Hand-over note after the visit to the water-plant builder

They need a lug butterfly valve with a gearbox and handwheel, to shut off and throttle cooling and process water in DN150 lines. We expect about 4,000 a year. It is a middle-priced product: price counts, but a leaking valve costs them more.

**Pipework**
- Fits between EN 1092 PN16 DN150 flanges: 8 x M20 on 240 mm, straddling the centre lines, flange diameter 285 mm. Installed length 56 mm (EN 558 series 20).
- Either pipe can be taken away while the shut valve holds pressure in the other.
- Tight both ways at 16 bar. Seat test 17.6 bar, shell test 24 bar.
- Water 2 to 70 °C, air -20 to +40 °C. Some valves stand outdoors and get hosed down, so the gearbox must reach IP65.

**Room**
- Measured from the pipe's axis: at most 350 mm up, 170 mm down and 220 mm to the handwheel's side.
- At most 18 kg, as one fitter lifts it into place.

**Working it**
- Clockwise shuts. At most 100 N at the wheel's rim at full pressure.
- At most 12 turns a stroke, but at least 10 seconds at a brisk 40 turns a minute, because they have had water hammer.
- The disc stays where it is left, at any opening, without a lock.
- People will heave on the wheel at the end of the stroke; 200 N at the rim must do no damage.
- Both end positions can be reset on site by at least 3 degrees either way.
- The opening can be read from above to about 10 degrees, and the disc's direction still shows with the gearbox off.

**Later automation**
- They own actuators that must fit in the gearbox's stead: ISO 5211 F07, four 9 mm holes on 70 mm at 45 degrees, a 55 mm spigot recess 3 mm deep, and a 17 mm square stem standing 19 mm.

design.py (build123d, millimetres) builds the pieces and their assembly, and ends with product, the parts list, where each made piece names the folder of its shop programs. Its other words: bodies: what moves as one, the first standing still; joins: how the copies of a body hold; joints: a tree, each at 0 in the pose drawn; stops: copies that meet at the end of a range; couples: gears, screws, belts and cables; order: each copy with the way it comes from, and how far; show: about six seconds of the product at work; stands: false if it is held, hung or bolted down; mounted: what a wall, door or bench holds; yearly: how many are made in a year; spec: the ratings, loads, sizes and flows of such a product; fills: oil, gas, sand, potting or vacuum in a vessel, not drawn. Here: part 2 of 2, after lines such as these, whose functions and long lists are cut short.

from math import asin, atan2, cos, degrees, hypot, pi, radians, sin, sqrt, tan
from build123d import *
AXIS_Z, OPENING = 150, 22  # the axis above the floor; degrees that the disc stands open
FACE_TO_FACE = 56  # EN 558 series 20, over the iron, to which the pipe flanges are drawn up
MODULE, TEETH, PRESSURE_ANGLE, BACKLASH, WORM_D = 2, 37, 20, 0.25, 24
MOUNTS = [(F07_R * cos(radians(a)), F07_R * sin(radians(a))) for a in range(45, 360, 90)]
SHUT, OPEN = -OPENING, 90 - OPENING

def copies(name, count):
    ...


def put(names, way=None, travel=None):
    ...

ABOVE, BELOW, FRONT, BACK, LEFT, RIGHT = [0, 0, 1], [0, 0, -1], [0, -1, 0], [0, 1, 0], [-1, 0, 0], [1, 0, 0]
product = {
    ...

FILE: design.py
    "order": [
        put("Body-1"),
        put("Shaft bush-1", ABOVE, 130),  # all five are pressed to depth from outside, by stepped mandrels
        put("Seal bush-1", ABOVE, 60),
        put("Shaft O-ring-1", ABOVE, 40),
        put("Seal bush-2", ABOVE, 40),
        put("Shaft bush-2", BELOW, 80),
        put("Shaft O-ring-2", BELOW, 60),
        put("Seal bush-3", BELOW, 60),
        put("Liner-1", FRONT, 80),  # folded in by hand, not pushed straight
        put("Disc-1", FRONT, 90),  # with silicone grease on liner and shafts
        put("Lower shaft-1", BELOW, 100),
        put("Plug washer-1", BELOW, 10),
        put("Plug-1", BELOW, 30),
        {"group": "upper shaft", "steps": [put("Upper shaft-1"), put("Retainer-1", FRONT, 40)]},
        put("@upper shaft", ABOVE, 160),
        put(copies("Retainer screw", 2), ABOVE, 30),  # with thread locker
        {"group": "gearbox", "steps": [
            put("Gear housing-1"),
            {"group": "right bush", "steps": [put("Input bush-1"), put("Input O-ring-1", RIGHT, 12)]},
            put("@right bush", RIGHT, 20),
            put("Bore cap-1", LEFT, 20),
            {"group": "gears", "steps": [put("Wheel segment-1"), put("Hub O-ring-1", BELOW, 12), put("Hub O-ring-2", ABOVE, 12), put("Worm-1", FRONT, 20)]},
            put("@gears", ABOVE, 50),  # greased, with the worm laid in the segment's throat
            put(copies("Thrust bearing", 2), ABOVE, 40),
            put("Input shaft-1", RIGHT, 80),
            put("Worm pin-1", ABOVE, 40),
            put(copies("Stop screw", 2), BACK, 50),
            put(copies("Thread seal", 2), BACK, 20),
            put(copies("Lock nut", 2), BACK, 20),
            put(copies("Dowel", 2), ABOVE, 20),
            put("Cover gasket-1", ABOVE, 30),  # after the trough, the teeth and both thrust bearings are packed with grease
            put("Gear cover-1", ABOVE, 30),
            put(copies("Cover screw", 4), ABOVE, 30),  # with thread locker, to 1.6 Nm
            put("Indicator-1", ABOVE, 20),
        ]},
        put("@gearbox", ABOVE, 30),
        *[{"put": [f"{name}-{n + 1}"], "path": [[0, 0, -28], [0, 2 * y, 0]]} for n, (x, y) in enumerate(MOUNTS) for name in ("Washer", "Mounting bolt")],
        {"group": "handwheel", "steps": [put("Wheel hub-1"), put("Handwheel-1", RIGHT, 20)]},
        put("@handwheel", RIGHT, 40),
        put("Wheel pin-1", ABOVE, 30),
    ],
    "show": [
        {"move": {"handwheel": SHUT * TEETH}, "seconds": 1.5},
        {"move": {"handwheel": OPEN * TEETH}, "seconds": 4},
        {"move": {"handwheel": 0}, "seconds": 2},
    ],
    "fills": [{"in": "Gear housing-1", "of": "lithium EP grease NLGI 2", "litres": 0.05}],  # for life
    "stands": False,
    "mounted": ["Body-1"],
    "spec": {
        # The lugs take PN16 flanges; the body has their bolt circle but is no flange itself
        "mates": [["Body-1", "PN16 flange 150", [0, -FACE_TO_FACE / 2, AXIS_Z], FRONT], ["Body-1", "PN16 flange 150", [0, FACE_TO_FACE / 2, AXIS_Z], BACK],
                  ["Body-1", "wafer valve 150", [0, -FACE_TO_FACE / 2, AXIS_Z], FRONT], ["Body-1", "F07 valve top"], ["Gear housing-1", "F07 actuator"]],
        "work": [{"drive": "handwheel", "by": "arm", "out": "disc", "travel": 90, "newtons": 90000}],  # N mm: the valve's 90 Nm
        "loads": [{"joint": "disc", "newton_metres": 135}, {"in": "Body-1", "bar": 16}, {"on": "Disc-1", "newtons": 28000, "way": BACK},
                  {"on": "Handwheel-1", "newtons": 200, "way": BELOW}],
        "flows": [{"of": "water", "bar": 16, "in": [30, -25, AXIS_Z], "out": [30, 25, AXIS_Z],
                   "open": {"handwheel": OPEN * TEETH}, "shut": {"handwheel": SHUT * TEETH}, "bore": 60}],  # the way on one side of the open disc
    },
}
